**Background**

A rental firm hires out machines to farms, event crews and rescue groups. Its customers carry goods over mud, grass and rough tracks where barrows and light trailers sink. The firm wants a small battery-driven cargo vehicle on tracks, steered by radio by someone who walks near it or stands out of sight. Hirers are untrained, overload it, hit gateposts and return it dirty.

**Goals**

- Carry 150 kg of mixed cartons, sacks and cans; the load floor must take 1,500 N and lie no higher than 500 mm.
- Drive at 4.5 km/h or more, climb 15° laden, and turn on the spot.
- Work for 3 hours at a mean draw of 600 W.
- Press on the ground with no more than 10 kPa on average, laden.
- Show the driver the way ahead.
- Stop and hold itself when power or radio link is lost, yet roll freely when staff need to move a dead unit.

**Constraints**

- At most 1.4 m wide and 1.7 m long, to suit the firm's trailers; at most 200 kg empty.
- At least 130 mm clear under the belly.
- 48 V supply, to suit the depot's chargers.
- Outdoor use, IP54. Emergency stop to ISO 13850, within reach from either side.
- Recovery by a pull of 3,000 N; each lashing point takes 500 N.
- Depot staff must be able to change wear parts with hand tools.
- 100 vehicles a year, at a middle price: repair cost over years of hire counts as much as purchase.
- The maker is a general machinery builder with sheet, tube, machining, welding and painting work in house, and regular suppliers of castings, forgings, mouldings, rubber, extrusions, springs, electronics and drive parts.

## Design

## What the field asks of the drives

My first allowance for the empty mass is 150 kg, but adding up the groups gives an estimated 176.5 kg. I size on the higher one: 326.5 kg laden, or 3.20 kN.

- **Climbing 15°:** 0.83 kN of slope plus 0.46 kN of drag (0.15 of the force on the ground) is 1.29 kN. Each track needs 0.65 kN × 96.5 mm = 63 N m.
- **Turning on hard ground, friction 1:** 3.20 kN × 0.855 m / 4 = 684 N m. Over the 0.98 m between tracks that is 698 N each. With 80 N of rolling drag a side (0.05 of the weight, on hard ground) it makes about 75 N m.
- **A stone under one end:** a track's half of the weight at 3 g, 4.8 kN, on one wheel station.

## Where pack, drives and cargo go

| Choice | Taken | Rejected | Why it loses |
|---|---|---|---|
| Body | Hull between the tracks | Box above them | Belts reach 380 mm; a 170 mm pack on top puts the floor above 550 mm |
| Steering | A motor to each track | One motor with clutches | Cannot run the tracks in opposite directions |
| Motor place | Behind the drive shaft, by chain | In line with it | 440 mm between the shafts' inner ends; two gearmotors need 510 mm |
| Wheel support | Rigid rail | Sprung bogies | Pivots wear in mud, and the belt's path changes length |
| Belt | Snowmobile belt, 9 kg | Steel-cored digger track | At 30 kg or more a side, the vehicle passes 200 kg |

The hull is 720 mm wide and 1,400 mm long. Its tray flares over both tracks to 1,260 mm. The tray's corners are cut at 45°.

## From motor to belt

Each 4.8 N m motor drives through a 10:1 gearbox and a 14:28 chain. At 85% efficiency that gives 4.8 × 20 × 0.85 = 82 N m, which I round down to 80, with 160 N m at peak. At 3,000 rpm the 12-tooth sprocket turns at 150 rpm, so the belt runs at 150 × 0.606 m = 91 m/min, or 5.5 km/h. Peak chain pull is 160 N m / 56.6 mm = 2.8 kN; an 08B chain breaks at about 18 kN.

The sprocket sits 126.5 mm outboard of the half shaft's outer bearing, from middle to middle. That bearing and the shaft seal share one 72 mm bore, so the seal is centred on the shaft. The inner bearing aligns itself, and sits on a 5 mm bulkhead in the same plane as a tow eye.

An 8 N m brake on each motor holds 8 × 20 / 0.0965 = 1.66 kN at the belt, twice the 0.83 kN of slope pull. Two pull handles under the rear lid lift the brakes so that staff can push the vehicle.

## Keeping the belt on and tight

Four pairs of bought wheels on each side run astride the belt's guide horns. In the stone case the 40 × 40 × 2 rail carries 4.8 kN × 152.5 mm = 0.73 kN m, or 212 MPa of 355. The 50 × 50 × 2 cross tube then bears 6.1 kN × 130 mm, or 139 MPa. Side force adds to both, and is still to be tested.

With the sprocket in front, forward drive tightens the top run, so the idler takes at most twice the track's pull: 3.3 kN, or about 4 kN with the belt's own tension. An M16 screw pushes the idler's axle back, and two M12 bolts clamp the slider that carries it. The slider travels 15 mm to tighten and 35 mm to slacken.

## A load floor that is also a roof

The deck is 4 mm aluminium on closed rivet nuts and a foam gasket, with two cross members under it. A 4 mm hatch over the pack takes 1,500 N on a 100 mm foot at about 125 MPa. By the same sum 3 mm would reach 220 MPa, above the alloy's yield of about 190. In the deck's wider front bay the same foot would bring 2.5 mm to about 350 MPa; 4 mm sees 350 × (2.5 / 4)² = 137 MPa. The hatch's rivet nuts have a longer grip to suit.

A batten of 25 × 25 × 2 mm S235 tube closes the rear. If all the cargo slides against it at 1 g, it sees 1.5 kN × 810 mm / 8 = 152 N m, or 152 N m / 1.19 cm³ = 128 MPa of 235. Pine of the same size would see 58 MPa. That is near breaking, and if it snapped on a climb the cargo would land on whoever walks behind. If the push all comes through the 540 mm carton, the tube sees 203 N m, or 170 MPa. A depot can saw a new tube too. The batten's brackets still need a proof load of the same 1.5 kN.

The camera mast continues below its cap as a stay down to the tray. I allow 200 N at its top for a hand or a branch.

## Pieces, materials and processes

At 100 a year I avoid moulds and buy what others already mould.

| Pieces | Material | Process | What it asks of the shape |
|---|---|---|---|
| Hull tub, mast, lid | 1.5 mm S355 | Laser, brake | Open bends, relieved corners |
| Sills, end plates | 1.5 mm S355 | Laser | Flat |
| Tray sides, headboard, cheeks, caps | 1.2 mm S235 | Laser; sides and headboard bent | Edges that meet for welding |
| Bulkheads, idler and drive doublers | 5 and 8 mm S355 | Laser; drive doublers also drilled and tapped | Flat profiles |
| Rails, struts, axle tubes | S355 tube, 2 mm wall | Saw; rails drilled | Square ends |
| Batten | S235 tube, 2 mm wall, zinc | Saw, drill | Square ends |
| Motor brackets | 5 mm S235, zinc | Laser, brake | One bend |
| Wheel and idler axles | S355 | Turn | Stepped diameters |
| Half shafts | C45, nickel | Turn, mill | Keyways open to a cutter |
| Sprocket hubs | S235, zinc | Turn, broach, drill, tap | Spigot and bore in one chucking |
| Seal carriers | 6061 | Turn, drill | Bearing and seal in one bore |
| Sprockets | HDPE | Rout | Flat, steel sleeves under the bolts |
| Deck, hatch | 5052 | Laser; hatch also drilled and countersunk | Flat |
| Gaskets | Foam | Laser | One-piece rings |

Bought: belts, wheels, gearmotors, chains, bearings, pack, controllers, switchgear, radio and camera.

## Power and signals

The 48 V, 40 Ah pack feeds a 125 A fuse, an isolator, a contactor and two controllers, which are bolted to the hull sides to shed heat. Brake, camera and front stop-button leads run in saddles high on those sides. Aerial, camera and stop-button leads leave through glands. Four latching stop buttons in series, one at each corner, cut the supply to contactor and brakes. With the front two alone, someone caught behind the reversing vehicle could reach none. The charging socket is under the rear lid, so charging needs no tools.

## Building and mending

1. Weld hull and tray as one, then paint.
2. Fit shafts, sprockets, gearmotors and chains.
3. Bolt on the track frames with their inner wheels. Slip the belt on from the side with the idler slack, then add the outer wheels.
4. Fit electrics and deck. The pack goes in through its hatch.

For a belt change the outer wheels come off, then the belt, with the idler slack. Once the belt is off, a track frame comes off with eight bolts.

## Check against the brief

| Target | Verdict |
|---|---|
| 150 kg, 1,500 N on the floor | Met on deck and hatch, even on a single 100 mm foot: 137 and 125 MPa of about 190, and 184 of 235 in a cross member (1.5 kN × 717 mm / 4 / 1.46 cm³). Missed on the tray's sloping floor: by the hatch's sum its 1.2 mm steel sees about 1,200 MPa of 235. It must be about 3 mm, with its mass recounted, and then needs a trial under the same foot |
| Floor at most 500 mm | Met: 441 mm at the hatch, 483 mm at the outer edges of the tray's sloping floor |
| 4.5 km/h | Met: 5.5 km/h at rated motor speed |
| 15° laden | Met: 63 of 80 N m |
| Turn on the spot | Met on hard, level ground: 75 N m of the 160 N m peak, which lasts 10 s; a full turn takes π × 0.98 m / 1.5 m/s = 2 s. The rated 80 N m is too close to count on. With the drag of soft ground (0.15) and the same friction it takes about 91 N m, within the 160 N m peak but not for long; to be tested |
| 3 h at 600 W | To be tested: 1,920 Wh / 600 W = 3.2 h leaves little reserve; aged to 80% the pack gives 2.6 h, so it must grow to 47 Ah |
| 10 kPa | Met: 3.20 kN / (2 × 0.22 × 0.855 m²) = 8.5 kPa |
| View ahead | Camera fitted; range to be tested. The driver's screen isn't in the model yet and must be added |
| Hold without power, roll when released | Brake force met; release and loss of link to be tested |
| 1.4 × 1.7 m | Met: 1,260 × 1,506 mm with the lid's handle; about 1,315 mm wide when an aerial sways outward |
| 200 kg | Met by estimate: 176.5 kg, or about 192 kg with the thicker tray floor and the larger pack; to be weighed |
| 130 mm clear | Met: 146 mm under the drain plugs |
| 48 V | Met: 48 V pack; the plug and charge voltage of the depot's chargers are still to be asked |
| IP54, ISO 13850 | To be tested. Stop buttons lie within 175 mm of either side; their circuit's performance level (c or better) must be worked out |
| Tow 3,000 N, lashing 500 N | To be tested: the tow eye's plate sees only 3,000 N / (2 × 15 × 8 mm²) = 13 MPa in shear, but welds and lashing eyes need proof loading |
| Hand-tool service | Met for belts, wheels, batten and, with six bolts each, sprockets. The half shafts' outer bearings and seals are pressed on or in; changing them with a hand puller is still to be tried |
| Middle price | Not costed; build and repair costs must be worked out before release |

What I accept, and one point still open:

- Only belt and tyres spring, so shocks reach the hull.
- The tensioner's slider bears an estimated 265 of 355 MPa at peak torque, still to be tested. This stays open: fatigue at the axle's weld must be worked out, and may call for a thicker slider.
- Wheel axles are welded into the rail, so a bent one costs a track frame.
- Reaching the pack means clearing the cargo and undoing sixteen screws. Tightening a chain means taking off the batten and lifting the deck, with its 28 screws.
- The hatch stands 5.6 mm above the deck.

design.py (build123d, millimetres) builds the pieces and their assembly, and ends with product, the parts list, where each made piece names the folder of its shop programs. Its other words: bodies: what moves as one, the first standing still; joins: how the copies of a body hold; joints: a tree, each at 0 in the pose drawn; stops: copies that meet at the end of a range; couples: gears, screws, belts and cables; followers: pushed along until they touch; rolls: how it runs on the floor; cables: drawn only; order: each copy with the way it comes from, and how far; show: about six seconds of the product at work; along: threaded on before the wire is fixed; carries: the load of its use; yearly: how many are made in a year; spec: the ratings, loads, sizes and flows of such a product; drives: what moves each axis; tools: tool points with their payload. Part 1 of 4:

FILE: design.py
"""Tracked cargo ground vehicle: x across, y from the rear plate forward, z up from the ground."""
import functools
import math

from build123d import *


SIDES = (-1, 1)  # left, right
UP, AHEAD = (0, 0, 1), (0, 1, 0)
BASE = (Align.CENTER, Align.CENTER, Align.MIN)
CLEAR = {3: 3.4, 4: 4.5, 5: 5.5, 6: 6.6, 8: 9, 10: 11, 12: 13}  # clearance holes
PITCH = {3: 0.5, 4: 0.7, 5: 0.8, 6: 1, 8: 1.25, 10: 1.5, 12: 1.75, 16: 2}
CLINCH = {4: (5.4, 7.9, 2), 6: (8.7, 11, 4)}  # clinch nuts: hole, body, height
BLIND = {4: (5.2, 9.8, 6.2)}  # closed clinch nuts: barrel, its height, the thread's end
RIVET_NUT, RIVET_HEAD, RIVET_THREAD = (9, 18), (13, 1.6), (3, 15)  # closed M6 rivet nuts: body, head, depths of the thread
LONG_GRIP = 2.5  # the hatch's rivet nuts are so much longer, to grip the deck


def sin(a):
    return math.sin(math.radians(a))


def cos(a):
    return math.cos(math.radians(a))


def tan(a):
    return math.tan(math.radians(a))


# Gauges
THIN, SHEET, PLATE, HEAVY, ALU_T = 1.2, 1.5, 5, 8, 2
BEND_R, PLATE_BEND_R, TUBE_WALL, WELD_PLAY, SHOULDER_R = 2.5, 6, 1.5, 0.3, 0.8

# Hull
HULL_W, HULL_BOTTOM, HULL_TOP, RAKE = 720, 165, 430, 30
HULL_L = 1400
WALL_X = HULL_W / 2
INNER_X, FLOOR_Z, UNDER_Z = WALL_X - SHEET, HULL_BOTTOM + SHEET, HULL_TOP - SHEET
FLANGE_W = 32
SILL_X = WALL_X - FLANGE_W
REAR_SILL_Y, FRONT_SILL_Y = 182, 1308
END_PLATE_L = (HULL_TOP - HULL_BOTTOM) / cos(RAKE)
HATCH_W, HATCH_FROM, HATCH_TO = 540, 22, 96
SWITCH_WALL_Y, SWITCH_Z, ISOLATOR_X, SOCKET_X, VENT_X, RELEASE_X = 108, 375, 100, -100, 0, 190
POCKET_DRAIN_X, POCKET_DRAIN_D = 330, 6  # at the bottom of the compartment under the lid
CROSS_TUBE, CROSS_YS, CROSS_Z = 30, (490, 880), 411
OUTRIGGER_TO, OUTRIGGER_DEEP = 600, (34, 8)  # at root and tip
CROSS_L = 2 * INNER_X - 0.2
DRAINS, LIMBER, PLUG_RING = [(0, 470), (0, 1180)], 6, (12.2, 18, 1.5)
WELD_NUT = (12, 19, 10)  # DIN 929: thread, across flats, height
DRAIN_SEAT_Z = HULL_BOTTOM - WELD_NUT[2]  # the drains' nuts are under the belly, so that the floor runs dry
TOW_DOWN, TOW_H = 210, 56  # down the front plate, and off it
GLAND_X, GLAND_HOLE = 341, 12.5
GLANDS = [(-GLAND_X, 139), (GLAND_X, 139), (GLAND_X, 1362), (-300, 1362), (300, 1362), (-GLAND_X, 120), (GLAND_X, 120)]  # whips, camera, front and rear stop buttons
EYES = [(235, 138), (-235, 1362), (235, 1362)]
EYE_Z, EYE_PAD = 18.5, (40, 2 * (EYES[0][1] - SWITCH_WALL_Y - THIN), 10)  # the rear pad butts against the switch wall

# Deck
DECK_W, DECK_T, DECK_FROM, DECK_TO, DECK_PAD_T = 712, 4, 150, 1343, 6
GASKET_T, GASKET_W, DECK_GAP = 2.4, 28, RIVET_HEAD[1]  # the rivet nuts' heads keep the gap
DECK_Z = HULL_TOP + DECK_GAP + DECK_T
DECK_SCREW_X, DECK_SCREW_Y, DECK_PITCH, DECK_END_PITCH = 341, 166, 129, 136
SIDE_SCREWS = [(s * DECK_SCREW_X, DECK_SCREW_Y + k * DECK_PITCH) for s in SIDES for k in range(10)]
REAR_SCREWS, FRONT_SCREWS = ([((k - 1.5) * DECK_END_PITCH, y) for k in range(4)] for y in (DECK_SCREW_Y, SIDE_SCREWS[-1][1]))
DECK_SCREWS = SIDE_SCREWS + REAR_SCREWS + FRONT_SCREWS
COVER_Y, COVER_OPENING, COVER_LAP, COVER_T = sum(CROSS_YS) / 2, (560, 314), 26, 4  # the battery hatch
COVER, COVER_Z = [size + 2 * COVER_LAP for size in COVER_OPENING], DECK_Z + DECK_GAP + COVER_T
SUNK_HEAD, SUNK_HOLE = 13.44, 9  # ISO 10642 M6: flush, so that cargo slides over it
COVER_SPANS = (5, 3)  # between the screws of a long and of a short edge
COVER_SCREWS = [((i / COVER_SPANS[0] - 0.5) * (COVER[0] - COVER_LAP), COVER_Y + (j / COVER_SPANS[1] - 0.5) * (COVER[1] - COVER_LAP))
                for j in range(COVER_SPANS[1] + 1) for i in range(COVER_SPANS[0] + 1) if i in (0, COVER_SPANS[0]) or j in (0, COVER_SPANS[1])]

# Tray
TRAY_W, RIM_Z, RIM_W, WING_Z, WING_ANGLE = 1260, 600, 25, 426, 12
TRAY_X = TRAY_W / 2
CORNER = TRAY_X - WALL_X  # each corner is cut off at 45 degrees
CAP_Z, CHEEK_IN, CAP_END, CAP_KNEE = RIM_Z - THIN, 40, 365, (425, 200)
POST_X, POST_Y, POST_W, POST_D, POST_H, POST_SCREWS = 500, 215, 40, 25, 230, (40, 165)
FERRULE_D, FERRULE_FROM, FERRULE_TO = 16, 25, 236
LEAD_HOLE, LEAD_Z, GROMMET_D, WEEP_Z = 12, 530, 15.5, 2
FERRULE_Y = POST_Y - POST_D / 2 + TUBE_WALL + FERRULE_D / 2
BATTEN_L, BATTEN_T, BATTEN_Y, BATTEN_Z, BATTEN_BOLT_X = 880, 25, 162.5, 470, 405
GUSSET_X, GUSSET_L, GUSSET_H, GUSSET_NOSE = 396, 100, 40, 5
MAST_X, MAST_Y, MAST_W, MAST_D, MAST_H = 550, 1098, 136, 36, 305
WINDOW, WINDOW_Z, MAST_HOLE_Y = 70, 245, 22
CAMERA, CAMERA_Z, CAMERA_SCREW_X = 36, 254, 10
STOP_X, STOP_Y, STOP_HOLE, SHROUD = 505, 1195, 22.5, (68, 36, 2)  # a stop button on each front cap, in an IEC 60947-5-1 panel hole
REAR_STOP = (455, 145)  # and one on each post cap, behind the post

# End lid
LID_W, LID_GAP, LID_EDGE_Y, LID_BACK_Y, LID_STEP, LID_OPEN = 630, 2, -15, 114, 12, 100
LIP_L, LIP_W, LIP_DROOP, HANDLE_W, HANDLE_L, HANDLE_SLOT = 62, 604, 10, 100, 30, (52, 12)
LID_Z = HULL_TOP + LID_GAP
HINGE_XS, HINGE_Y, HINGE_W, HINGE_LEAF, LEAF_T, HINGE_HOLES = (-285, 0, 285), 120, 40, 21, 1.5, (12, 14)
HINGE_Z, KNUCKLE_R, HINGE_PIN_R = LID_Z + SHEET + LEAF_T + 1, 3.5, 2
HINGE_SCREWS = [(x + s * HINGE_HOLES[0], HINGE_Y + HINGE_HOLES[1]) for x in HINGE_XS for s in SIDES]
SEAL_W, SEAL_T, MAGNET_D, MAGNET_X, MAGNET_YS = 8, 3, 25, 298, (20, 48, 76)

# Tracks: snowmobile belts of 57 pitches of 50.5
TRACK_X, TRACK_W, TRACK_PITCHES, BELT_T, LUG_H = 490, 220, 57, 8, 10
WINDOW_W, CLIP_L, CLIP_W = 26, 30, 18
GUIDE_H, GUIDE_ROOT, GUIDE_TIP = 18, (13, 32, 24), (15, 24, 10)  # a guide horn: from x, to x, length
END_R, IDLER_Y, IDLER_Z = 92.5, 162, 260
DRIVE_Y, AXLE_Z, ROAD_R, ROAD_MIDDLE, ROAD_PITCH = 1215, 270, 75, 685, 285
ROAD_YS, ROAD_Z = [ROAD_MIDDLE + (k - 1.5) * ROAD_PITCH for k in range(4)], LUG_H + BELT_T + ROAD_R
TRACK_WHEELS = [(DRIVE_Y, AXLE_Z, END_R), (IDLER_Y, IDLER_Z, END_R), (ROAD_YS[0], ROAD_Z, ROAD_R), (ROAD_YS[-1], ROAD_Z, ROAD_R)]

# Wheels: snowmobile wheels in pairs, on the rubber astride the guide horns
ROAD_BEARING, IDLER_BEARING = (20, 47, 14), (25, 52, 15)  # 6204-2RS and 6205-2RS
WEB, WHEEL_WALL, TYRE_T, DRAFT, RIBS = 3, 4, 8, 1, 6
WHEEL_W, WHEEL_X, AXLE_FIT = 31, 50, 0.02  # the standing inner rings slide onto greased g6 seats
ROAD_HALF, IDLER_HALF = WEB / 2 + ROAD_BEARING[2], WEB / 2 + IDLER_BEARING[2]
AXLE_D, AXLE_COLLAR_D, AXLE_HALF, END_PLAY, GROOVE_D, GROOVE_W = 25, 28, 72, 0.3, 19, 1.3  # groove to DIN 471
GROOVE_X = WHEEL_X + ROAD_HALF + END_PLAY

# Track frames: a rigid rail a side, so that the belt's path keeps its length
FRAME_WALL, AXLE_TUBE, AXLE_TUBE_Z, LEG_PITCH, TUBE_WEB = 2, 50, 202, 550, (300, 30)
LEG_YS = [ROAD_MIDDLE + s * LEG_PITCH / 2 for s in SIDES]
RAIL, RAIL_L, TUBE_VENT = 40, 3 * ROAD_PITCH + 70, 28
FRAME_PAD, FRAME_BOLTS, FRAME_SLOT, FRAME_SET = (64, 100), (36, 76), 10, 3  # slots let each end of a rail be set 3 to either side
AXLE_TUBE_X, JOINT_Z = TRACK_X + FRAME_PAD[0] / 2 + 4, AXLE_TUBE_Z - AXLE_TUBE / 2 - PLATE
LEG_L = JOINT_Z - HEAVY - ROAD_Z - RAIL / 2

# Tensioners
TIGHTEN, SLACKEN = 15, 35
SLIDER_T, SLIDER_H, SLIDER_BACK, SLIDER_AHEAD, CLAMP_Y, CLAMP_DZ = 12, 140, 32, 100, 200, 50
IDLER_BOX, IDLER_BOX_Y = (88, 40, UNDER_Z - FLOOR_Z - WELD_PLAY), 220
JACK_X, JACK_Y, JACK_BLOCK, JACK_L = 388, 236, (58, 20, 32), 100
JACK_NUT_H = 14.8  # a full nut: it stands out ahead of the idlers' rims, where a spanner reaches it with the track on
JACK_FROM, JACK_WINDOW = 350, [size + WELD_PLAY for size in JACK_BLOCK[1:]]  # the block passes through hull side and doubler
IDLER_ROOT_D, IDLER_ROOT_TO, IDLER_NECK_D, IDLER_SPIGOT_D = 38, 400, 32, 30
STUD_D, STUD_L, STUD_THREAD = 16, 26, 23
IDLER_SPACER = (26, 32, 2 * (WHEEL_X - IDLER_HALF))  # bore, outside, length

# Drives
SHAFT_D, SHAFT_FIT, SHAFT_FROM, SHAFT_TO, NECK_D, COLLAR_D, COLLAR_TO = 30, 0.03, 220, 504, 36, 45, 397
DRIVE_BEARING, DRIVE_BEARING_X, DRIVE_GRIP = (35, 72, 17), 355, 0.02  # 6207-2RS on an m5 seat, in the plane of the hull side
COLLAR_FROM = DRIVE_BEARING_X + DRIVE_BEARING[2]
HUB_FROM, HUB_TO, HUB_D, HUB_FLANGE_D, HUB_FLANGE_T, HUB_BOLT_R = 455, 505, 50, 98, 10, 38
KEY, HUB_KEY, CHAIN_KEY, KEY_SLIDE = (8, 7, 4), (480, 40), (296, 28), 50  # DIN 6885: width, height, depth; middle, length
SPROCKET_T, SPROCKET_TEETH, TOOTH_H, TOOTH_ROOT, TOOTH_TIP, LIGHTENING = 20, 12, 13, 14, 7, (70, 24)
SLEEVE, LARGE_WASHER = (8.4, 14, SPROCKET_T), (8.4, 24, 2)  # the sprocket's bolts clamp steel sleeves, not the plastic
UCF_SQUARE, UCF_BOLTS, UCF_FLANGE, UCF_H, UCF_RING = 108, 83, 13, 31, (2.1, 40.2)  # UCF206
CARRIER_D, CARRIER_FROM, CARRIER_TO, CARRIER_LIP_D, CARRIER_FLANGE_D, CARRIER_T, CARRIER_SCREW_R = 84, 352, 388, 64, 120, 10, 52
SHAFT_SEAL, V_RING_W, BORE_GROOVE = (COLLAR_D, DRIVE_BEARING[1], 8), 7, (75, 2.65, COLLAR_FROM + 0.2)  # groove to DIN 472: diameter, width, place
O_RING_CORD, O_RING_SEAT = 2, 89.6  # round the carrier's spigot, in the hull side's hole
CHAIN_X, CHAIN_PITCH, CHAIN_LINKS, ROLLER_D, CHAIN_TEETH = 296, 12.7, 44, 8.5, (28, 14)  # ISO 606 08B-1
CHAIN_R = [n * CHAIN_PITCH / (2 * math.pi) for n in CHAIN_TEETH]
WHEEL_HUB_TO, WHEEL_SCREW_Z, PINION_SCREW_Z, OUTPUT_KEY_TO = 16, 9, -12, 12
MOTOR_Y, MOTOR_X, GEAR_RATIO = DRIVE_Y - 143.25, 268, 10
GEARBOX_D, GEARBOX_L, MOTOR_SQUARE, MOTOR_L, BRAKE_D, BRAKE_L = 115, 88, 130, 125, 110, 42
LEVER_L, LEVER_BACK, LEVER_SWING, RELEASE_PULL = 100, 28, 10, 17.5  # a brake's hand release, and the stroke of its cable
SPIGOT_D, MOTOR_BOLT_R, OUTPUT_D, OUTPUT_L = 80, 50, 19, 36
BULKHEAD_X, BULKHEAD_HALF, SHAFT_HOLE, BULKHEAD_RIB, BULKHEAD_KNEE_R = MOTOR_X - PLATE, 65, 38, 35, 20
BRACKET_W, BRACKET_FOOT, FOOT_X, FOOT_DY, PAD = 130, 58, 313, 42, (40, 116, 10)
LUG_Y, LUG_Z, LUG_HALF, CHAIN_SET = 1171, 345, 17, 12  # the bolt that ties the bracket to the bulkhead; the slots' travel
PAD_Z = FLOOR_Z + PAD[2]
GUARD_Y, GUARD_L, GUARD_X, GUARD_Z, GUARD_SCREW = 1155, 250, 288, 345, (100, 362)

# Electrics
BATTERY, BATTERY_Y, BATTERY_PAD, STRAP_X, STRAP_W = (400, 240, 170), COVER_Y, 5, 120, 30
BEAM_H, BEAM_LIP, LEDGE_W, PAD_SQUEEZE, BAY_PLAY = 55, 30, 52, 0.8, 2
BAY_X, BAY_Y = (size / 2 + BAY_PLAY for size in BATTERY[:2])  # half the room between stops and beams
BATTERY_Z = FLOOR_Z + POST_D + BATTERY_PAD  # on two bearers of the posts' tube, clear of dents in the belly
BATTERY_TOP, STRAP_SCREW_Y, LEDGE_X, LEDGE_Z = BATTERY_Z + BATTERY[2], BAY_Y + 19, BAY_X + 32, FLOOR_Z + BEAM_H
PACK_PLUGS, PACK_PLUG_Y, PACK_PLUG_H, PACK_SOCKET = {"power": (60, 56, 26), "charge": (-60, 26, 16)}, -90, 28, 20  # x, length, width
PACK_HANDLE_X, PACK_HANDLE = 170, (20, 130, 44)
CONTROLLER, CONTROLLER_Y, CONTROLLER_Z, CONTROLLER_HOLES = (200, 100, 50), 682, 285, (170, 116)
SHELF, SHELF_LIP, SHELF_Y, MOUNT_H, MOUNT_AT = (610, 180), 25, 285, 15, (285, 72)
SHELF_Z = FLOOR_Z + MOUNT_H + SHEET
BOARD, BOARD_AT, BOARD_HOLES, STANDOFF_H = (110, 80, 1.6), (-165, 265), (100, 70), 12
BOARD_Z = SHELF_Z + STANDOFF_H - SHEET
BOARD_SCREWS = [(s * BOARD_HOLES[0] / 2, d * BOARD_HOLES[1] / 2) for s in SIDES for d in SIDES] + [(9, d * 20) for d in SIDES]
STANDOFFS = [(BOARD_AT[0] + x, BOARD_AT[1] + y) for x, y in BOARD_SCREWS]
PLUGS = {"left brake": (-36, 30), "right brake": (-18, 30), "contactor": (0, 30), "stop": (18, 30), "supply": (36, 30), "video": (46, 8),
         "receiver": (-36, -32), "left controller": (-18, -32), "right controller": (0, -32), "rear stop": (18, -32), "pack": (36, -32)}
# Units on the shelf: place, turn, body (length, width, height); each has an ear at both ends
UNITS = {"Receiver": (-258, 280, 90, (56, 30, 15)), "Video transmitter": (255, 280, 90, (60, 36, 16)), "Converter": (-50, 255, 90, (74, 62, 32)),
         "Contactor": (72, 245, 90, (56, 56, 58)), "Precharge resistor": (180, 265, 90, (50, 16, 16)), "Converter fuse": (125, 237, 90, (30, 16, 20)),
         "Fuse block": (62, 345, 0, (84, 50, 30)), "Busbar": (-62, 345, 0, (84, 24, 26)),
         "Charge fuse": (-LEDGE_X, BATTERY_Y, 90, (30, 16, 20)), "Main fuse": (LEDGE_X, BATTERY_Y, 90, (100, 36, 36))}
UNIT_Z = {name: LEDGE_Z if name in ("Charge fuse", "Main fuse") else SHELF_Z for name in UNITS}  # these two lie beside the pack, under the hatch
EAR_L, EAR_T = 14, 3
UNIT_SCREWS = [(x + s * (b[0] + EAR_L) / 2 * cos(a), y + s * (b[0] + EAR_L) / 2 * sin(a), UNIT_Z[name]) for name, (x, y, a, b) in UNITS.items() for s in SIDES]
SHELF_SCREWS, LEDGE_SCREWS = ([(x, y) for x, y, z in UNIT_SCREWS if z == level] for level in (SHELF_Z, LEDGE_Z))
SADDLE_YS, SADDLE_Z = (545, 820, 985), 380


def rake_y(z):
    """The inner face of the rear plate at a height."""
    return SHEET + (HULL_TOP - z) * tan(RAKE)


def wing_z(x):
    """The upper face of a tray side's sloping wing."""
    return WING_Z + (x - WALL_X) * tan(WING_ANGLE)


def grid(a, b, at=(0, 0)):
    return [(at[0] + i * a / 2, at[1] + j * b / 2) for i in SIDES for j in SIDES]


def ring_of(r, count, start=0):
    return [(r * cos(start + 360 * k / count), r * sin(start + 360 * k / count)) for k in range(count)]


def folded(plane, t, *corners, r=BEND_R):
    """The section of a bent sheet, from the corners of its middle line."""
    with BuildSketch(plane) as section:
        with BuildLine():
            FilletPolyline(*corners, radius=r + t / 2)
        trace(line_width=t)
    return section.sketch.clean()


def outline(plane, *corners):
    with BuildSketch(plane) as shape:
        area = sum(a[0] * b[1] - a[1] * b[0] for a, b in zip(corners, corners[1:] + corners[:1]))
        Polygon(*(corners if area > 0 else corners[::-1]), align=None)
    return shape.sketch


def holes(plane, d, spots):
    with BuildSketch(plane) as circles:
        with Locations(*spots):
            Circle(d / 2)
    return circles.sketch


def turned(*profile):
    """The half section (radius, z) of a round piece."""
    return outline(Plane.XZ, *profile)


def shouldered(*profile):
    """The half section of a loaded shaft, with a radius at the foot of each shoulder beyond z = 0."""
    feet = [b for a, b, c in zip(profile, profile[1:], profile[2:]) if b[1] > 0 and any(p[1] == b[1] and p[0] > b[0] for p in (a, c))]
    with BuildSketch(Plane.XZ) as section:
        Polygon(*profile, align=None)
        fillet([v for v in section.vertices() if any(math.dist((v.X, v.Y), foot) < 0.001 for foot in feet)], SHOULDER_R)
    return section.sketch


def belt_line(wheels, offset):
    """The closed line round wheels (y, z, radius), anticlockwise, from where it leaves the first."""
    pairs = list(zip(wheels, wheels[1:] + wheels[:1]))
    normals = [math.degrees(math.atan2(b[1] - a[1], b[0] - a[0]) - math.acos((a[2] - b[2]) / math.dist(a[:2], b[:2]))) for a, b in pairs]
    edges = []
    for (a, b), on, off in zip(pairs, normals, normals[1:] + normals[:1]):
        rim = [(w[0] + (w[2] + offset) * cos(t), w[1] + (w[2] + offset) * sin(t)) for w, t in ((a, on), (b, on), (b, on + (off - on) % 360 / 2), (b, off))]
        edges += [Edge.make_line(*rim[:2]), Edge.make_three_point_arc(*rim[1:])]
    return edges


def band(wheels, inner, outer):
    with BuildSketch(Plane.YZ) as loop:
        add(Face(Wire(belt_line(wheels, outer)), [Wire(belt_line(wheels, inner))]))
    return loop.sketch


def stations(edges, count, first):
    """Even places along a belt line, the first so far along it; each has its x along the belt and its y inward."""
    places, length = [], sum(e.length for e in edges)
    for k in range(count):
        run = (first + k * length / count) % length
        for edge in edges:
            if run <= edge.length:
                way = edge % (run / edge.length)
                places.append(Location(edge @ (run / edge.length), (0, 0, math.degrees(math.atan2(way.Y, way.X)))))
                break
            run -= edge.length
    return places


# ---------------------------------------------------------------- hull

def make_hull_tub():
    x, low, high, zone = WALL_X - SHEET / 2, HULL_BOTTOM + SHEET / 2, HULL_TOP - SHEET / 2, BEND_R + SHEET
    end = [(rake_y(HULL_BOTTOM), HULL_BOTTOM), (rake_y(HULL_BOTTOM), HULL_BOTTOM + zone + 1), (rake_y(HULL_BOTTOM + 12), HULL_BOTTOM + 12),
           (rake_y(HULL_TOP - zone - 1), HULL_TOP - zone - 1), (rake_y(HULL_TOP - zone - 1), HULL_TOP)]
    side = [(O_RING_SEAT, [(DRIVE_Y, AXLE_Z)]), (CLEAR[8], [(DRIVE_Y + y, AXLE_Z + z) for z, y in ring_of(CARRIER_SCREW_R, 6)]),
            (CLEAR[12], [(CLAMP_Y, IDLER_Z + s * CLAMP_DZ) for s in SIDES]), (CLEAR[5], grid(*CONTROLLER_HOLES, (CONTROLLER_Y, CONTROLLER_Z))),
            (CLINCH[4][0], [(GUARD_Y + s * GUARD_SCREW[0], GUARD_SCREW[1]) for s in SIDES])]
    with BuildPart() as tub:
        extrude(folded(Plane.XZ, SHEET, (-SILL_X, high), (-x, high), (-x, low), (x, low), (x, high), (SILL_X, high)), HULL_L, dir=AHEAD)
        extrude(outline(Plane.YZ, *end, *[(HULL_L - y, z) for y, z in end[::-1]]), HULL_W, both=True, mode=Mode.INTERSECT)
        for d, spots in side:
            extrude(holes(Plane.YZ, d, spots), HULL_W, both=True, mode=Mode.SUBTRACT)
        with BuildSketch(Plane.YZ):
            with Locations(*[(y, AXLE_TUBE_Z) for y in LEG_YS]):
                RectangleRounded(AXLE_TUBE + WELD_PLAY, AXLE_TUBE + WELD_PLAY, 2 * FRAME_WALL)
            with Locations((JACK_Y, IDLER_Z)):
                Rectangle(*JACK_WINDOW)
        extrude(amount=HULL_W, both=True, mode=Mode.SUBTRACT)
        for z, d, spots in ((HULL_TOP, RIVET_NUT[0], SIDE_SCREWS), (HULL_TOP, GLAND_HOLE, GLANDS[:3] + GLANDS[5:]), (FLOOR_Z, CLEAR[12], DRAINS),
                            (FLOOR_Z, CLEAR[6], grid(2 * MOUNT_AT[0], 2 * MOUNT_AT[1], (0, SHELF_Y)))):
            extrude(holes(Plane.XY.offset(z), d, spots), -SHEET, mode=Mode.SUBTRACT)
    return tub.part


def make_front_plate():
    with BuildPart() as plate:
        with BuildSketch():
            Rectangle(HULL_W, END_PLATE_L, align=(Align.CENTER, Align.MAX))
        extrude(amount=SHEET)
    return plate.part


def make_rear_plate():
    down = (SWITCH_WALL_Y - SHEET) / sin(RAKE) - POCKET_DRAIN_D
    with BuildPart() as plate:
        add(make_front_plate())
        with Locations(*[(s * POCKET_DRAIN_X, -down, SHEET) for s in SIDES]):
            Hole(POCKET_DRAIN_D / 2)
    return plate.part


def make_rear_sill():
    with BuildPart() as sill:
        with BuildSketch():
            with Locations((0, rake_y(UNDER_Z))):
                Rectangle(2 * SILL_X, REAR_SILL_Y - rake_y(UNDER_Z), align=(Align.CENTER, Align.MIN))
            with Locations((0, (HATCH_FROM + HATCH_TO) / 2)):
                RectangleRounded(HATCH_W, HATCH_TO - HATCH_FROM, 10, mode=Mode.SUBTRACT)
            for d, spots in ((RIVET_NUT[0], REAR_SCREWS), (CLINCH[4][0], HINGE_SCREWS), (CLEAR[8], EYES[:1])):
                with Locations(*spots):
                    Circle(d / 2, mode=Mode.SUBTRACT)
        extrude(amount=SHEET)
    return sill.part


def make_front_sill():
    with BuildPart() as sill:
        with BuildSketch():
            with Locations((0, FRONT_SILL_Y)):
                Rectangle(2 * SILL_X, HULL_L - rake_y(UNDER_Z) - FRONT_SILL_Y, align=(Align.CENTER, Align.MIN))
            for d, spots in ((RIVET_NUT[0], FRONT_SCREWS), (CLEAR[8], EYES[1:]), (GLAND_HOLE, GLANDS[3:5])):
                with Locations(*spots):
                    Circle(d / 2, mode=Mode.SUBTRACT)
        extrude(amount=SHEET)
    return sill.part


def make_switch_wall():  # closes the compartment under the lid
    foot = HULL_TOP - (SWITCH_WALL_Y - SHEET) / tan(RAKE)
    with BuildPart() as wall:
        with BuildSketch(Plane.XZ) as shape:
            with Locations((0, foot)):
                Rectangle(2 * INNER_X, UNDER_Z - foot, align=(Align.CENTER, Align.MIN))
            chamfer(shape.vertices().group_by(Axis.Y)[-1], BEND_R)
            for x, d in ((ISOLATOR_X, 24.5), (SOCKET_X, 24.5), (VENT_X, GLAND_HOLE), (-RELEASE_X, GLAND_HOLE), (RELEASE_X, GLAND_HOLE)):
                with Locations((x, SWITCH_Z)):
                    Circle(d / 2, mode=Mode.SUBTRACT)
        extrude(amount=-THIN)
    return wall.part


def box_tube(w, h, wall=TUBE_WALL):
    with BuildSketch() as section:
        RectangleRounded(w, h, 2 * wall)
        RectangleRounded(w - 2 * wall, h - 2 * wall, wall, mode=Mode.SUBTRACT)
    return section.sketch


def make_cross_member():
    with BuildPart() as member:
        extrude(box_tube(CROSS_TUBE, CROSS_TUBE), CROSS_L / 2, both=True)
    return member.part


def make_axle_tube():  # runs through both hull sides, from track frame to track frame
    with BuildPart() as tube:
        extrude(box_tube(AXLE_TUBE, AXLE_TUBE, FRAME_WALL), AXLE_TUBE_X, both=True)
    return tube.part


def make_tube_web():  # takes the tracks' side force from an axle tube into the floor
    with BuildPart() as web:
        with BuildSketch():
            Trapezoid(*TUBE_WEB, 60, align=(Align.CENTER, Align.MIN))
        extrude(amount=SHEET)
    return web.part


def make_idler_doubler():
    with BuildPart() as doubler:
        with BuildSketch():
            with Locations((IDLER_BOX_Y - CLAMP_Y, 0)):
                RectangleRounded(IDLER_BOX[0] - 8, SLIDER_H - 10, 10)
            with Locations((0, CLAMP_DZ), (0, -CLAMP_DZ)):
                Circle(CLEAR[12] / 2, mode=Mode.SUBTRACT)
            with Locations((JACK_Y - CLAMP_Y, 0)):
                Rectangle(*JACK_WINDOW, mode=Mode.SUBTRACT)
        extrude(amount=PLATE)
    return doubler.part


def hood(wide, deep, high):
    """A sheet with two sides and a top bent toward +y; its corners are welded shut."""
    t, x, relief, gap = SHEET / 2, wide / 2 - SHEET / 2, BEND_R + 2 * SHEET, 0.2
    with BuildPart() as piece:
        extrude(folded(Plane.XY, SHEET, (-x, deep), (-x, t), (x, t), (x, deep)), high - relief, dir=UP)
        extrude(folded(Plane.YZ, SHEET, (t, 0), (t, high - t), (deep, high - t)), wide / 2 - relief, both=True)
        with Locations(*[(s * x, (relief + deep) / 2, 0) for s in SIDES]):
            Box(SHEET, deep - relief, high - SHEET - gap, align=BASE)
        with Locations((0, (relief + deep) / 2, high - SHEET)):
            Box(wide - 2 * (SHEET + gap), deep - relief, SHEET, align=BASE)
    return piece.part


def make_idler_box():  # takes the idler's moments from the hull side to the floor and the top flange
    wide, deep, high = IDLER_BOX
    t, x = SHEET / 2, wide / 2 - SHEET / 2
    with BuildPart() as box:
        extrude(folded(Plane.XY, SHEET, (-x, deep), (-x, t), (x, t), (x, deep)), high, dir=UP)
        extrude(outline(Plane.YZ, (deep - LIMBER, 0), (deep, 0), (deep, LIMBER)), wide, both=True, mode=Mode.SUBTRACT)
        extrude(outline(Plane.YZ, (deep - BEND_R, high), (deep, high), (deep, high - BEND_R)), wide, both=True, mode=Mode.SUBTRACT)
    return box.part


def make_drive_doubler():
    with BuildPart() as doubler:
        with BuildSketch():
            Circle(CARRIER_SCREW_R + 12)
            Circle((CARRIER_D + 0.4) / 2, mode=Mode.SUBTRACT)
            with PolarLocations(CARRIER_SCREW_R, 6):
                Circle(4, mode=Mode.SUBTRACT)  # M8
        extrude(amount=HEAVY)
    return doubler.part


def make_bulkhead():  # stands on the floor; its rib runs up the front plate to the sill, which takes the pull of chain and tow eye
    low, high, (y, z) = FLOOR_Z - AXLE_Z, UNDER_Z - AXLE_Z, (LUG_Y - DRIVE_Y, LUG_Z - AXLE_Z)
    foot, knee, head = (HULL_L - DRIVE_Y - rake_y(AXLE_Z + at) for at in (low, BULKHEAD_HALF, high))
    with BuildPart() as bulkhead:
        with BuildSketch(Plane.YZ) as shape:
            Polygon((-BULKHEAD_HALF, low), (foot, low), (head, high), (head - BULKHEAD_RIB, high), (knee - BULKHEAD_RIB, BULKHEAD_HALF), (0, BULKHEAD_HALF),
                    (y + LUG_HALF, z + LUG_HALF), (-BULKHEAD_HALF, z + LUG_HALF), align=None)
            fillet([v for v in shape.vertices() if abs(v.Y - BULKHEAD_HALF) < 0.01], BULKHEAD_KNEE_R)
        extrude(amount=PLATE / 2, both=True)
        for d, spots in ((SHAFT_HOLE, [(0, 0)]), (CLEAR[10], grid(UCF_BOLTS, UCF_BOLTS))):
            extrude(holes(Plane.YZ, d, spots), PLATE, both=True, mode=Mode.SUBTRACT)
        with BuildSketch(Plane.YZ):
            with Locations((y, z)):
                SlotCenterToCenter(CHAIN_SET, CLEAR[12])
        extrude(amount=PLATE, both=True, mode=Mode.SUBTRACT)
    return bulkhead.part


def make_motor_pad():
    with BuildPart() as pad:
        Box(*PAD, align=BASE)
        with Locations((0, FOOT_DY, PAD[2]), (0, -FOOT_DY, PAD[2])):
            Hole(4)  # M8
    return pad.part


def make_eye_pad():  # under a sill
    with BuildPart() as pad:
        Box(*EYE_PAD, align=BASE)
        Hole(4)  # M8
    return pad.part


def make_jack_block():  # welded all round to the doubler from inside
    with BuildPart() as block:
        Box(*JACK_BLOCK, align=(Align.MIN, Align.CENTER, Align.CENTER))
        extrude(holes(Plane.XZ, STUD_D, [(JACK_X - JACK_FROM, 0)]), JACK_BLOCK[1], both=True, mode=Mode.SUBTRACT)  # M16
    return block.part


def make_tow_eye():
    with BuildPart() as eye:
        with BuildSketch(Plane.YZ) as shape:
            Trapezoid(90, TOW_H, 72, align=(Align.CENTER, Align.MIN))
            fillet(shape.vertices().group_by(Axis.Y)[-1], 22)
            with Locations((0, TOW_H / 2)):
                Circle(13, mode=Mode.SUBTRACT)
        extrude(amount=HEAVY / 2, both=True)
    return eye.part


DECK, DECK_Y = (DECK_W, DECK_TO - DECK_FROM), (DECK_FROM + DECK_TO) / 2


def panel(size, y, screws=(), hole=8):
    with BuildSketch() as shape:
        with Locations((0, y)):
            RectangleRounded(*size, 8)
        if screws:
            with Locations(*screws):
                Circle(hole / 2, mode=Mode.SUBTRACT)
    return shape.sketch


def make_deck():
    with BuildPart() as deck:
        extrude(panel(DECK, DECK_Y, DECK_SCREWS), DECK_T)
        extrude(panel(COVER_OPENING, COVER_Y), DECK_T, mode=Mode.SUBTRACT)
        extrude(holes(Plane.XY, RIVET_NUT[0], COVER_SCREWS), DECK_T, mode=Mode.SUBTRACT)
    return deck.part


def make_deck_gasket():
    with BuildPart() as gasket:
        extrude(panel(DECK, DECK_Y, DECK_SCREWS, RIVET_HEAD[0] + 1), GASKET_T)
        extrude(panel([size - 2 * GASKET_W for size in DECK], DECK_Y), GASKET_T, mode=Mode.SUBTRACT)
    return gasket.part


def make_battery_hatch():
    with BuildPart() as hatch:
        extrude(panel(COVER, COVER_Y), COVER_T)
        with Locations(*[(x, y, COVER_T) for x, y in COVER_SCREWS]):
            CounterSinkHole(SUNK_HOLE / 2, SUNK_HEAD / 2, counter_sink_angle=90)
    return hatch.part


def make_hatch_gasket():
    with BuildPart() as gasket:
        extrude(panel(COVER, COVER_Y, COVER_SCREWS, RIVET_HEAD[0] + 1), GASKET_T)
        extrude(panel(COVER_OPENING, COVER_Y), GASKET_T, mode=Mode.SUBTRACT)
    return gasket.part


def make_deck_pad():  # carries the deck on a cross member
    with BuildPart() as pad:
        with BuildSketch():
            RectangleRounded(2 * SILL_X - 16, CROSS_TUBE - 8, 3)
        extrude(amount=DECK_PAD_T)
    return pad.part


# ---------------------------------------------------------------- tray

def make_tray_side():
    x, drop = TRAY_X - THIN / 2, THIN / 2 / cos(WING_ANGLE)
    root, knee, half = WALL_X + THIN / 2 * sin(WING_ANGLE), TRAY_X - 3 * BEND_R, HULL_L / 2 - SHEET
    end = [(WALL_X - 1, half + 1), (knee, half - knee + WALL_X), (knee, half - CORNER), (TRAY_X + 1, half - CORNER)]
    with BuildPart() as side:
        extrude(folded(Plane.XZ, THIN, (root, wing_z(root) - drop), (x, wing_z(x) - drop), (x, CAP_Z - THIN / 2), (TRAY_X - RIM_W, CAP_Z - THIN / 2)), HULL_L / 2, both=True)
        extrude(outline(Plane.XY, *end, *[(a, -b) for a, b in end[::-1]]), RIM_Z, mode=Mode.INTERSECT)
    return side.part


def make_outrigger():  # carries a wing, in line with a cross member
    tip, root = ((x, wing_z(x) - THIN / cos(WING_ANGLE)) for x in (OUTRIGGER_TO, WALL_X))
    with BuildPart() as outrigger:
        extrude(outline(Plane.XZ, *[(x, z - deep) for (x, z), deep in zip((root, tip), OUTRIGGER_DEEP)], tip, root), PLATE / 2, both=True)
    return outrigger.part


def make_cheek():
    run, lap = CORNER * math.sqrt(2), 4
    with BuildPart() as cheek:
        extrude(outline(Plane.XZ, (0, WING_Z - lap), (run, wing_z(TRAY_X) - lap), (run, CAP_Z), (CHEEK_IN * math.sqrt(2), CAP_Z), (0, HULL_TOP)), THIN / 2, both=True)
    return cheek.part


def cap_plate(*inner):
    with BuildPart() as cap:
        extrude(outline(Plane.XY, (WALL_X + CHEEK_IN, CHEEK_IN), (TRAY_X, CORNER), (TRAY_X, CAP_END), (TRAY_X - RIM_W, CAP_END), *inner, CAP_KNEE), THIN / 2, both=True)
    return cap.part


def make_corner_cap():
    with BuildPart() as cap:
        add(cap_plate())
        with Locations((STOP_X, HULL_L - STOP_Y, SHEET)):
            Hole(STOP_HOLE / 2)
    return cap.part


def make_post_cap():
    with BuildPart() as cap:
        add(cap_plate())
        with Locations((*REAR_STOP, SHEET)):
            Hole(STOP_HOLE / 2)
        with BuildSketch():
            with Locations((POST_X, POST_Y)):
                RectangleRounded(POST_W + WELD_PLAY, POST_D + WELD_PLAY, 2 * TUBE_WALL)
        extrude(amount=THIN, both=True, mode=Mode.SUBTRACT)
    return cap.part


def make_mast_cap():
    y = HULL_L - MAST_Y - MAST_HOLE_Y
    with BuildPart() as cap:
        add(cap_plate((MAST_X - MAST_W / 2 - 10, HULL_L - MAST_Y + 10)))
        with Locations((STOP_X, HULL_L - STOP_Y, SHEET)):
            Hole(STOP_HOLE / 2)
        with Locations((MAST_X, y, SHEET)):
            Hole(LEAD_HOLE / 2)
    return cap.part


def make_headboard():
    lean = CHEEK_IN / (CAP_Z - HULL_TOP)
    top, foot, lip = CAP_Z - THIN / 2, HULL_TOP + THIN / 2 * math.sin(math.atan(lean)), 22
    y, knee = SHEET + THIN, top - 3 * BEND_R
    low, high = (WALL_X + 0.5 + lean * (z - HULL_TOP) for z in (HULL_TOP - 1, knee))  # its ends butt against the cheeks
    edge = [(low, HULL_TOP - 1), (high, knee), (high, RIM_Z)]
    with BuildPart() as board:
        extrude(folded(Plane.YZ, THIN, (y, foot), (y + lean * (top - foot), top), (y + CHEEK_IN - lip, top)), TRAY_X, both=True)
        extrude(outline(Plane.XZ, *edge, *[(-x, z) for x, z in edge[::-1]]), 2 * CHEEK_IN, both=True, mode=Mode.INTERSECT)
    return board.part


POST_FOOT, STUB_FOOT, STUB_TOP = wing_z(POST_X), wing_z(BATTEN_BOLT_X), BATTEN_Z + BATTEN_T / 2


def make_post():
    """It stands on a wing, with screw holes through both walls, so that it serves either side, and a weep hole."""
    with BuildPart() as post:
        extrude(box_tube(POST_W, POST_D), RIM_Z + POST_H - POST_FOOT, both=True)
        split(bisect_by=Plane.XY.rotated((0, -WING_ANGLE, 0)))
        extrude(holes(Plane.XZ, CLEAR[6], [(0, RIM_Z + z - POST_FOOT) for z in POST_SCREWS]), POST_D, both=True, mode=Mode.SUBTRACT)
        for d, z in ((CLEAR[6], WEEP_Z), (LEAD_HOLE, LEAD_Z - POST_FOOT)):
            extrude(holes(Plane.YZ, d, [(0, z)]), -POST_W, mode=Mode.SUBTRACT)
    return post.part


def make_batten():
    with BuildPart() as batten:
        extrude(box_tube(BATTEN_T, BATTEN_T, FRAME_WALL), BATTEN_L / 2, both=True)
        extrude(holes(Plane.XZ, 7, [(0, s * BATTEN_BOLT_X) for s in SIDES]), BATTEN_T, both=True, mode=Mode.SUBTRACT)
    return batten.part


def make_batten_bracket():  # stands on the wing behind a cheek
    half, top = POST_W / 2, STUB_TOP - STUB_FOOT
    with BuildPart() as bracket:
        with BuildSketch(Plane.XZ) as shape:
            Polygon(*[(s * half, s * half * tan(WING_ANGLE)) for s in SIDES], (half, top), (-half, top), align=None)
            fillet(shape.vertices().group_by(Axis.Y)[-1], 6)
            with Locations((0, BATTEN_Z - STUB_FOOT)):
                Circle(CLEAR[6] / 2, mode=Mode.SUBTRACT)
        extrude(amount=PLATE / 2, both=True)
    return bracket.part


def make_batten_gusset():  # spreads the cargo's push on the batten from a bracket along the wing
    with BuildPart() as gusset:
        extrude(outline(Plane.YZ, (0, 0), (GUSSET_L, 0), (GUSSET_L, GUSSET_NOSE), (GUSSET_NOSE, GUSSET_H), (0, GUSSET_H)), SHEET / 2, both=True)
    return gusset.part


def make_mast():
    with BuildPart() as mast:
        add(hood(MAST_W, MAST_D, MAST_H))
        with BuildSketch(Plane.XZ):
            with Locations((0, WINDOW_Z)):
                RectangleRounded(WINDOW, WINDOW, 6)
        extrude(amount=-SHEET, mode=Mode.SUBTRACT)
        extrude(holes(Plane.XY.offset(MAST_H), CLEAR[4], [(s * CAMERA_SCREW_X, MAST_HOLE_Y) for s in SIDES]), -SHEET, mode=Mode.SUBTRACT)
    return mast.part


def make_mast_stay():  # carries the mast on from the cap down to the wing
    t, zone, a, b = SHEET / 2, BEND_R + SHEET, MAST_X - MAST_W / 2, TRAY_X - RIM_W - 3
    low, high = wing_z(a + zone + 1), wing_z(b)
    with BuildPart() as stay:
        extrude(folded(Plane.XY.offset(low), SHEET, (a + t, MAST_D), (a + t, t), (b - t, t), (b - t, MAST_D)), CAP_Z - low, dir=UP)
        extrude(outline(Plane.XZ, (a + zone + 1, low), (b, low), (b, high), (b - zone - 1, high)), MAST_D, both=True, mode=Mode.SUBTRACT)
    return stay.part


def make_camera_bracket():
    """Lies in the mast's top corner, and hangs into its window."""
    y, top, pair = 1.5 * SHEET, MAST_H - 1.5 * SHEET, (-CAMERA_SCREW_X, CAMERA_SCREW_X)
    with BuildPart() as bracket:
        extrude(folded(Plane.YZ, SHEET, (y, CAMERA_Z - CAMERA / 2), (y, top), (MAST_D - 4, top)), CAMERA / 2, both=True)
        extrude(holes(Plane.XY.offset(top), CLEAR[4], [(x, MAST_HOLE_Y) for x in pair]), SHEET, both=True, mode=Mode.SUBTRACT)
        extrude(holes(Plane.XZ, CLEAR[4], [(x, CAMERA_Z) for x in pair]), -MAST_D, mode=Mode.SUBTRACT)
    return bracket.part


# ---------------------------------------------------------------- end lid

def make_end_lid():
    z, reach = LID_Z + SHEET / 2, LIP_L + HANDLE_L + 5
    lip = Plane((0, LID_EDGE_Y, z - LID_STEP), x_dir=(1, 0, 0), z_dir=(0, -sin(LIP_DROOP), cos(LIP_DROOP)))
    edge = [(LID_W / 2, 2 * LID_BACK_Y), (LID_W / 2, -12), (LIP_W / 2, -LIP_L)]
    handle_r = (HANDLE_W ** 2 / 4 + HANDLE_L ** 2) / (2 * HANDLE_L)
    with BuildPart() as lid:
        extrude(folded(Plane.YZ, SHEET, (LID_BACK_Y, z), (LID_EDGE_Y, z), (LID_EDGE_Y, z - LID_STEP),
                       (LID_EDGE_Y - reach * cos(LIP_DROOP), z - LID_STEP - reach * sin(LIP_DROOP))), LID_W / 2, both=True)
        with BuildSketch(lip) as plan:
            Polygon(*[(-x, y) for x, y in edge], *edge[::-1], align=None)
            fillet(plan.vertices().group_by(Axis.Y)[0], 4)
            with Locations((0, handle_r - LIP_L - HANDLE_L)):
                Circle(handle_r)
            with Locations((0, -LIP_L - HANDLE_SLOT[1] / 4)):
                SlotOverall(*HANDLE_SLOT, mode=Mode.SUBTRACT)
        extrude(amount=40, both=True, mode=Mode.INTERSECT)
    return lid.part


def make_lid_seal():  # a hollow section, drawn solid, joined to a ring
    opening = (HATCH_W + 2, HATCH_TO - HATCH_FROM + 2)
    with BuildPart() as seal:
        with BuildSketch():
            RectangleRounded(*[size + 2 * SEAL_W for size in opening], 11 + SEAL_W)
            RectangleRounded(*opening, 11, mode=Mode.SUBTRACT)
        extrude(amount=SEAL_T)
        fillet(seal.edges().group_by(Axis.Z)[-1], SEAL_T / 2)
    return seal.part


def make_hinge_base():
    """The fixed leaf with the pin, the outer knuckles and the lug that stops the lid."""
    low, lean = HULL_TOP - HINGE_Z, LID_OPEN - 90
    with BuildPart() as leaf:
        with Locations((0, 0, low)):
            Box(HINGE_W, HINGE_LEAF, LEAF_T, align=(Align.CENTER, Align.MIN, Align.MIN))
        with Locations((-15, 0, 0), (15, 0, 0)):
            Cylinder(KNUCKLE_R, 10, rotation=(0, 90, 0))
            Box(10, KNUCKLE_R, -low, align=(Align.CENTER, Align.MIN, Align.MAX))
        Cylinder(HINGE_PIN_R, HINGE_W, rotation=(0, 90, 0))
        near, far = KNUCKLE_R + 0.5, KNUCKLE_R + 3.5
        face = [(r * sin(lean) - cos(lean), r * cos(lean) + sin(lean)) for r in (near, 9)]
        extrude(outline(Plane.YZ, (near, low), (far, low), (far, face[1][1]), face[1], face[0], (near, face[0][1])), 5, both=True)
        extrude(holes(Plane.XY, CLEAR[4], [(s * HINGE_HOLES[0], HINGE_HOLES[1]) for s in SIDES]), low, mode=Mode.SUBTRACT)
    return leaf.part


def make_hinge_leaf():
    with BuildPart() as leaf:
        with Locations((0, 0, LID_Z + SHEET - HINGE_Z)):
            Box(19.6, 4, LEAF_T, align=(Align.CENTER, Align.MAX, Align.MIN))
            with Locations((0, -4, 0)):
                Box(HINGE_W, HINGE_LEAF - 2, LEAF_T, align=(Align.CENTER, Align.MAX, Align.MIN))
        Cylinder(KNUCKLE_R, 19.6, rotation=(0, 90, 0))
        Cylinder(HINGE_PIN_R, HINGE_W, rotation=(0, 90, 0), mode=Mode.SUBTRACT)
    return leaf.part


# ---------------------------------------------------------------- tracks and wheels

@functools.cache
def cross_bars():
    line = belt_line(TRACK_WHEELS, BELT_T / 2)
    past_top = math.atan2(AXLE_Z - IDLER_Z, DRIVE_Y - IDLER_Y) * (END_R + BELT_T / 2)  # a window lies over the sprocket's top tooth
    return stations(line, TRACK_PITCHES, sum(e.length for e in line) / TRACK_PITCHES / 2 - past_top)


def at_bars(*corners):
    """One section at every cross bar of the track; heights count inward from the cord line."""
    with BuildSketch(Plane.YZ) as sections:
        with Locations(*cross_bars()):
            Polygon(*corners, align=None)
    return sections.sketch


BAR = [(-13, -3.2), (-9.2, -7), (9.2, -7), (13, -3.2), (13, 2), (-13, 2)]  # inside a clip of 2 mm strip
CLIP_HALF = [(CLIP_L / 2 - 5, -9), (CLIP_L / 2, -4), (CLIP_L / 2, 2.5), (CLIP_L / 2 - 1.5, BELT_T / 2)]
CLIP = [*CLIP_HALF, *[(-along, high) for along, high in CLIP_HALF[::-1]]]


def make_track():  # the cords and cross rods inside the rubber aren't drawn
    t, inner = BELT_T / 2, WINDOW_W / 2
    with BuildSketch(Plane.YZ.offset(inner)) as tread:
        add(Face(Wire(belt_line(TRACK_WHEELS, BELT_T)), [Wire(belt_line(TRACK_WHEELS, 0))]))
        with Locations(*cross_bars()):
            Polygon((-15, 2 - t), (-6, -t - LUG_H), (6, -t - LUG_H), (15, 2 - t), align=None)
    with BuildPart() as horn:  # tapered all round, so that it finds its way between a pair of wheels
        for high, (a, b, long) in ((t - 1, GUIDE_ROOT), (t + GUIDE_H, GUIDE_TIP)):
            with BuildSketch(Plane.XZ.offset(-high)):
                with Locations((0, (a + b) / 2)):
                    Rectangle(long, b - a)
        loft(ruled=True)
    with BuildPart() as half:
        extrude(tread.sketch, TRACK_W / 2 - inner, dir=(1, 0, 0))
        with Locations(*[Plane.YZ.location * place for place in cross_bars()]):
            add(horn.part, clean=False)
        extrude(at_bars(*CLIP).moved(Pos(CLIP_W / 2, 0, 0)), inner - CLIP_W / 2, dir=(1, 0, 0), clean=False)
    with BuildPart() as track:
        extrude(at_bars(*BAR).moved(Pos(-CLIP_W / 2, 0, 0)), CLIP_W, dir=(1, 0, 0))
        add([half.part, half.part.mirror(Plane.YZ)], clean=False)
    return track.part


def make_track_clips():
    """One is bonded round each cross bar, where the sprocket's teeth push."""
    with BuildPart() as clips:
        extrude(at_bars(*CLIP), CLIP_W / 2, dir=(1, 0, 0), both=True)
        extrude(at_bars(*BAR), CLIP_W, dir=(1, 0, 0), both=True, mode=Mode.SUBTRACT)
    return clips.part


def rim_r(radius, z):
    return radius - TYRE_T - abs(z) * tan(DRAFT)


def race_profile(bearing, gap=0):
    """Where a wheel's turning and standing parts meet, from its middle out to its face."""
    r, half = bearing[0] / 2 + 4.3 + gap, WEB / 2 + bearing[2]
    return [(r + 2, half - 4 + gap), (r, half - 4 + gap), (r, half)]


def wheel_core(bearing):
    """The inner rings of a wheel's two sealed bearings and their spacer, as one"""
    r, half = bearing[0] / 2, WEB / 2 + bearing[2]
    upper = [*race_profile(bearing), (r + 1, half), (r, half - 1)]
    return revolved(*upper, *[(a, -z) for a, z in upper[::-1]])


def wheel_body(radius, width, bearing):
    """A hub with the bearings' outer rings, and a rim, on one ribbed web."""
    seat, web, half = bearing[1] / 2, WEB / 2, WEB / 2 + bearing[2]
    hub, rim = seat + WHEEL_WALL, radius - TYRE_T - WHEEL_WALL
    upper = [*race_profile(bearing, 0.05), (hub - bearing[2] * tan(DRAFT), half), (hub, web),
             (rim, web), (rim + (width / 2 - web) * tan(DRAFT), width / 2), (rim_r(radius, width / 2), width / 2)]
    high, root = width / 2 - 3, 1.1
    tip = root - high * tan(DRAFT)
    with BuildPart() as rib:
        extrude(outline(Plane.YZ.offset(hub - 1.5), (root, 0), (tip, high), (-tip, high), (-root, 0), (-tip, -high), (tip, -high)), rim - hub + 3)
    with BuildPart() as wheel:
        with BuildSketch(Plane.XZ) as section:
            Polygon(*[(r, -z) for r, z in upper], (rim_r(radius, 0), 0), *upper[::-1], align=None)
            fillet([v for v in section.vertices() if v.X > seat + 1 and abs(abs(v.Y) - web) < 0.01], WEB / 4)
        revolve(axis=Axis.Z)
        with PolarLocations(0, RIBS):
            add(rib.part)
        with PolarLocations((hub + rim) / 2, RIBS, 180 / RIBS):
            Hole(round((rim - hub) * 0.28))
    return wheel.part


def tyre_section(radius, width):
    half, crown = width / 2, 0.3
    with BuildSketch(Plane.XZ) as section:
        Polygon((rim_r(radius, 0), 0), (rim_r(radius, half), -half), (radius - crown, -half), (radius, 0), (radius - crown, half), (rim_r(radius, half), half), align=None)
        fillet(section.vertices().group_by(Axis.X)[-2], 3)
    return section.sketch


def make_road_wheel():
    return wheel_body(ROAD_R, WHEEL_W, ROAD_BEARING)


def make_road_tyre():
    with BuildPart() as tyre:
        revolve(tyre_section(ROAD_R, WHEEL_W), Axis.Z)
    return tyre.part


def make_idler():
    return wheel_body(END_R, WHEEL_W, IDLER_BEARING)


def make_idler_tyre():
    with BuildPart() as tyre:
        revolve(tyre_section(END_R, WHEEL_W), Axis.Z)
    return tyre.part

def make_sprocket():
    root = math.sqrt(END_R ** 2 - TOOTH_ROOT ** 2 / 4)
    with BuildPart() as sprocket:
        with BuildSketch() as shape:
            Circle(END_R)
            with PolarLocations(0, SPROCKET_TEETH):
                Polygon((root, -TOOTH_ROOT / 2), (END_R + TOOTH_H, -TOOTH_TIP / 2), (END_R + TOOTH_H, TOOTH_TIP / 2), (root, TOOTH_ROOT / 2), align=None)
            fillet([v for v in shape.vertices() if abs(math.hypot(v.X, v.Y) - END_R) < 0.1 and abs(v.Y) > 0.1], 3.5)
            fillet([v for v in shape.vertices() if math.hypot(v.X, v.Y) > END_R + TOOTH_H - 0.1], 2)
            Circle(HUB_D / 2, mode=Mode.SUBTRACT)
            with PolarLocations(HUB_BOLT_R, 6, 30):
                Circle(SLEEVE[1] / 2, mode=Mode.SUBTRACT)
            with PolarLocations(LIGHTENING[0], 6):
                Circle(LIGHTENING[1] / 2, mode=Mode.SUBTRACT)
        extrude(amount=SPROCKET_T / 2, both=True)
    return sprocket.part


# ---------------------------------------------------------------- track frames and tensioners

def stud_end(z):
    """An M16 stud, from a shoulder at z out to the axis; its thread runs out under the washer."""
    r = STUD_D / 2
    return [(r, z), (r, z + STUD_L - 1.5), (r - 1.5, z + STUD_L), (0, z + STUD_L)]


def make_track_rail():
    with BuildPart() as rail:
        extrude(box_tube(RAIL, RAIL, FRAME_WALL), RAIL_L / 2, both=True)
        extrude(holes(Plane.YZ, AXLE_D, [(0, y - ROAD_MIDDLE) for y in ROAD_YS]), RAIL, both=True, mode=Mode.SUBTRACT)
    return rail.part


def make_rail_strut():
    with BuildPart() as strut:
        extrude(box_tube(RAIL, RAIL, FRAME_WALL), LEG_L)
    return strut.part


def make_strut_flange():
    with BuildPart() as flange:
        with BuildSketch():
            RectangleRounded(*FRAME_PAD, 10)
            Circle(TUBE_VENT / 2, mode=Mode.SUBTRACT)  # lightens the flange, and vents the strut for welding
            with GridLocations(*FRAME_BOLTS, 2, 2):
                Circle(4, mode=Mode.SUBTRACT)  # M8
        extrude(amount=HEAVY)
    return flange.part


def make_tube_flange():
    with BuildPart() as flange:
        with BuildSketch():
            RectangleRounded(*FRAME_PAD, 10)
            with GridLocations(*FRAME_BOLTS, 2, 2):
                SlotOverall(8 + 2 * FRAME_SET, FRAME_SLOT, mode=Mode.SUBTRACT)
        extrude(amount=PLATE)
    return flange.part


def tube_plug(size):
    with BuildPart() as plug:
        with BuildSketch():
            RectangleRounded(size, size, 2 * FRAME_WALL)
        extrude(amount=3)
        extrude(box_tube(size - 2 * FRAME_WALL, size - 2 * FRAME_WALL), -12)  # its ribs aren't drawn
    return plug.part


def wheel_axle_profile():
    """It goes through the rail up to its collar."""
    seat, shoulder, shank = (ROAD_BEARING[0] - AXLE_FIT) / 2, WHEEL_X - ROAD_HALF, (AXLE_D - 0.1) / 2
    end = [(seat, shoulder), (seat, GROOVE_X), (GROOVE_D / 2, GROOVE_X), (GROOVE_D / 2, GROOVE_X + GROOVE_W),
           (seat, GROOVE_X + GROOVE_W), (seat, AXLE_HALF - 1), (seat - 0.5, AXLE_HALF), (0, AXLE_HALF)]
    middle = [(AXLE_COLLAR_D / 2, -shoulder), (AXLE_COLLAR_D / 2, -RAIL / 2), (shank, -RAIL / 2), (shank, shoulder - 0.5), (shank - 0.3, shoulder)]
    return [*[(r, -z) for r, z in end[::-1]], *middle, *end]


def make_wheel_axle():
    with BuildPart() as axle:
        revolve(turned(*wheel_axle_profile()), Axis.Z)
    return axle.part


def make_slider():
    """Forked round the jack block, which guides it; the clamp bolts end its travel in the slots."""
    half, bolt, play = SLIDER_H / 2, CLAMP_Y - IDLER_Y, CLEAR[12] - 12
    with BuildPart() as slider:
        with BuildSketch() as shape:
            Polygon((-SLIDER_BACK, 28), (-SLIDER_BACK, -28), (-12, -half), (SLIDER_AHEAD, -half), (SLIDER_AHEAD, half), (-12, half), align=None)
            fillet(shape.vertices(), 8)
            with Locations((JACK_Y - IDLER_Y - JACK_BLOCK[1] / 2 - SLACKEN - 5, 0)):
                RectangleRounded(SLIDER_AHEAD, JACK_BLOCK[2] + 0.6, 4, align=(Align.MIN, Align.CENTER), mode=Mode.SUBTRACT)
            with Locations(*[(bolt + (TIGHTEN - SLACKEN) / 2, s * CLAMP_DZ) for s in SIDES]):
                SlotCenterToCenter(TIGHTEN + SLACKEN - play, CLEAR[12], mode=Mode.SUBTRACT)
            Circle((IDLER_SPIGOT_D + WELD_PLAY) / 2, mode=Mode.SUBTRACT)
        extrude(amount=SLIDER_T)
    return slider.part


def idler_axle_profile():
    face = WALL_X + SLIDER_T
    spigot, root, neck, seat = IDLER_SPIGOT_D / 2, IDLER_ROOT_D / 2, IDLER_NECK_D / 2, (IDLER_BEARING[0] - AXLE_FIT) / 2
    a, b, c = IDLER_ROOT_TO - face, TRACK_X - WHEEL_X - IDLER_HALF - face, TRACK_X + WHEEL_X + IDLER_HALF - 1 - face  # the nut clamps the inner rings
    return [(0, 1 - SLIDER_T), (spigot - 1, 1 - SLIDER_T), (spigot, 2 - SLIDER_T), (spigot, 0), (root, 0), (root, a), (neck, a + 15), (neck, b), (seat, b),
            (seat, c - 1), (seat - 0.5, c), *stud_end(c)]


def make_idler_axle():
    with BuildPart() as axle:
        revolve(shouldered(*idler_axle_profile()), Axis.Z)
    return axle.part


def make_idler_spacer():
    return ring(*IDLER_SPACER)


# ---------------------------------------------------------------- drives

KEYWAYS = [HUB_KEY, (CHAIN_KEY[0] - KEY_SLIDE / 2, CHAIN_KEY[1] + KEY_SLIDE)]  # the chain wheel's key slides in from beside it
END_TAP, END_DRILL = 24, 30


def half_shaft_profile():
    """The seal runs on the collar, so that no keyway passes its lip."""
    r, seat, collar, neck, wheel = (SHAFT_D - SHAFT_FIT) / 2, (DRIVE_BEARING[0] + DRIVE_GRIP) / 2, COLLAR_D / 2, NECK_D / 2, CHAIN_X + WHEEL_HUB_TO
    return [(0, SHAFT_FROM), (r - 1, SHAFT_FROM), (r, SHAFT_FROM + 3), (r, wheel), (seat - 0.3, wheel), (seat - 0.3, DRIVE_BEARING_X - 2), (seat, DRIVE_BEARING_X),
            (seat, COLLAR_FROM), (collar - 1.2, COLLAR_FROM), (collar, COLLAR_FROM + 3), (collar, COLLAR_TO), (neck, COLLAR_TO + 16), (neck, HUB_FROM), (r, HUB_FROM),
            (r, SHAFT_TO - 1), (r - 1, SHAFT_TO), (0, SHAFT_TO)]
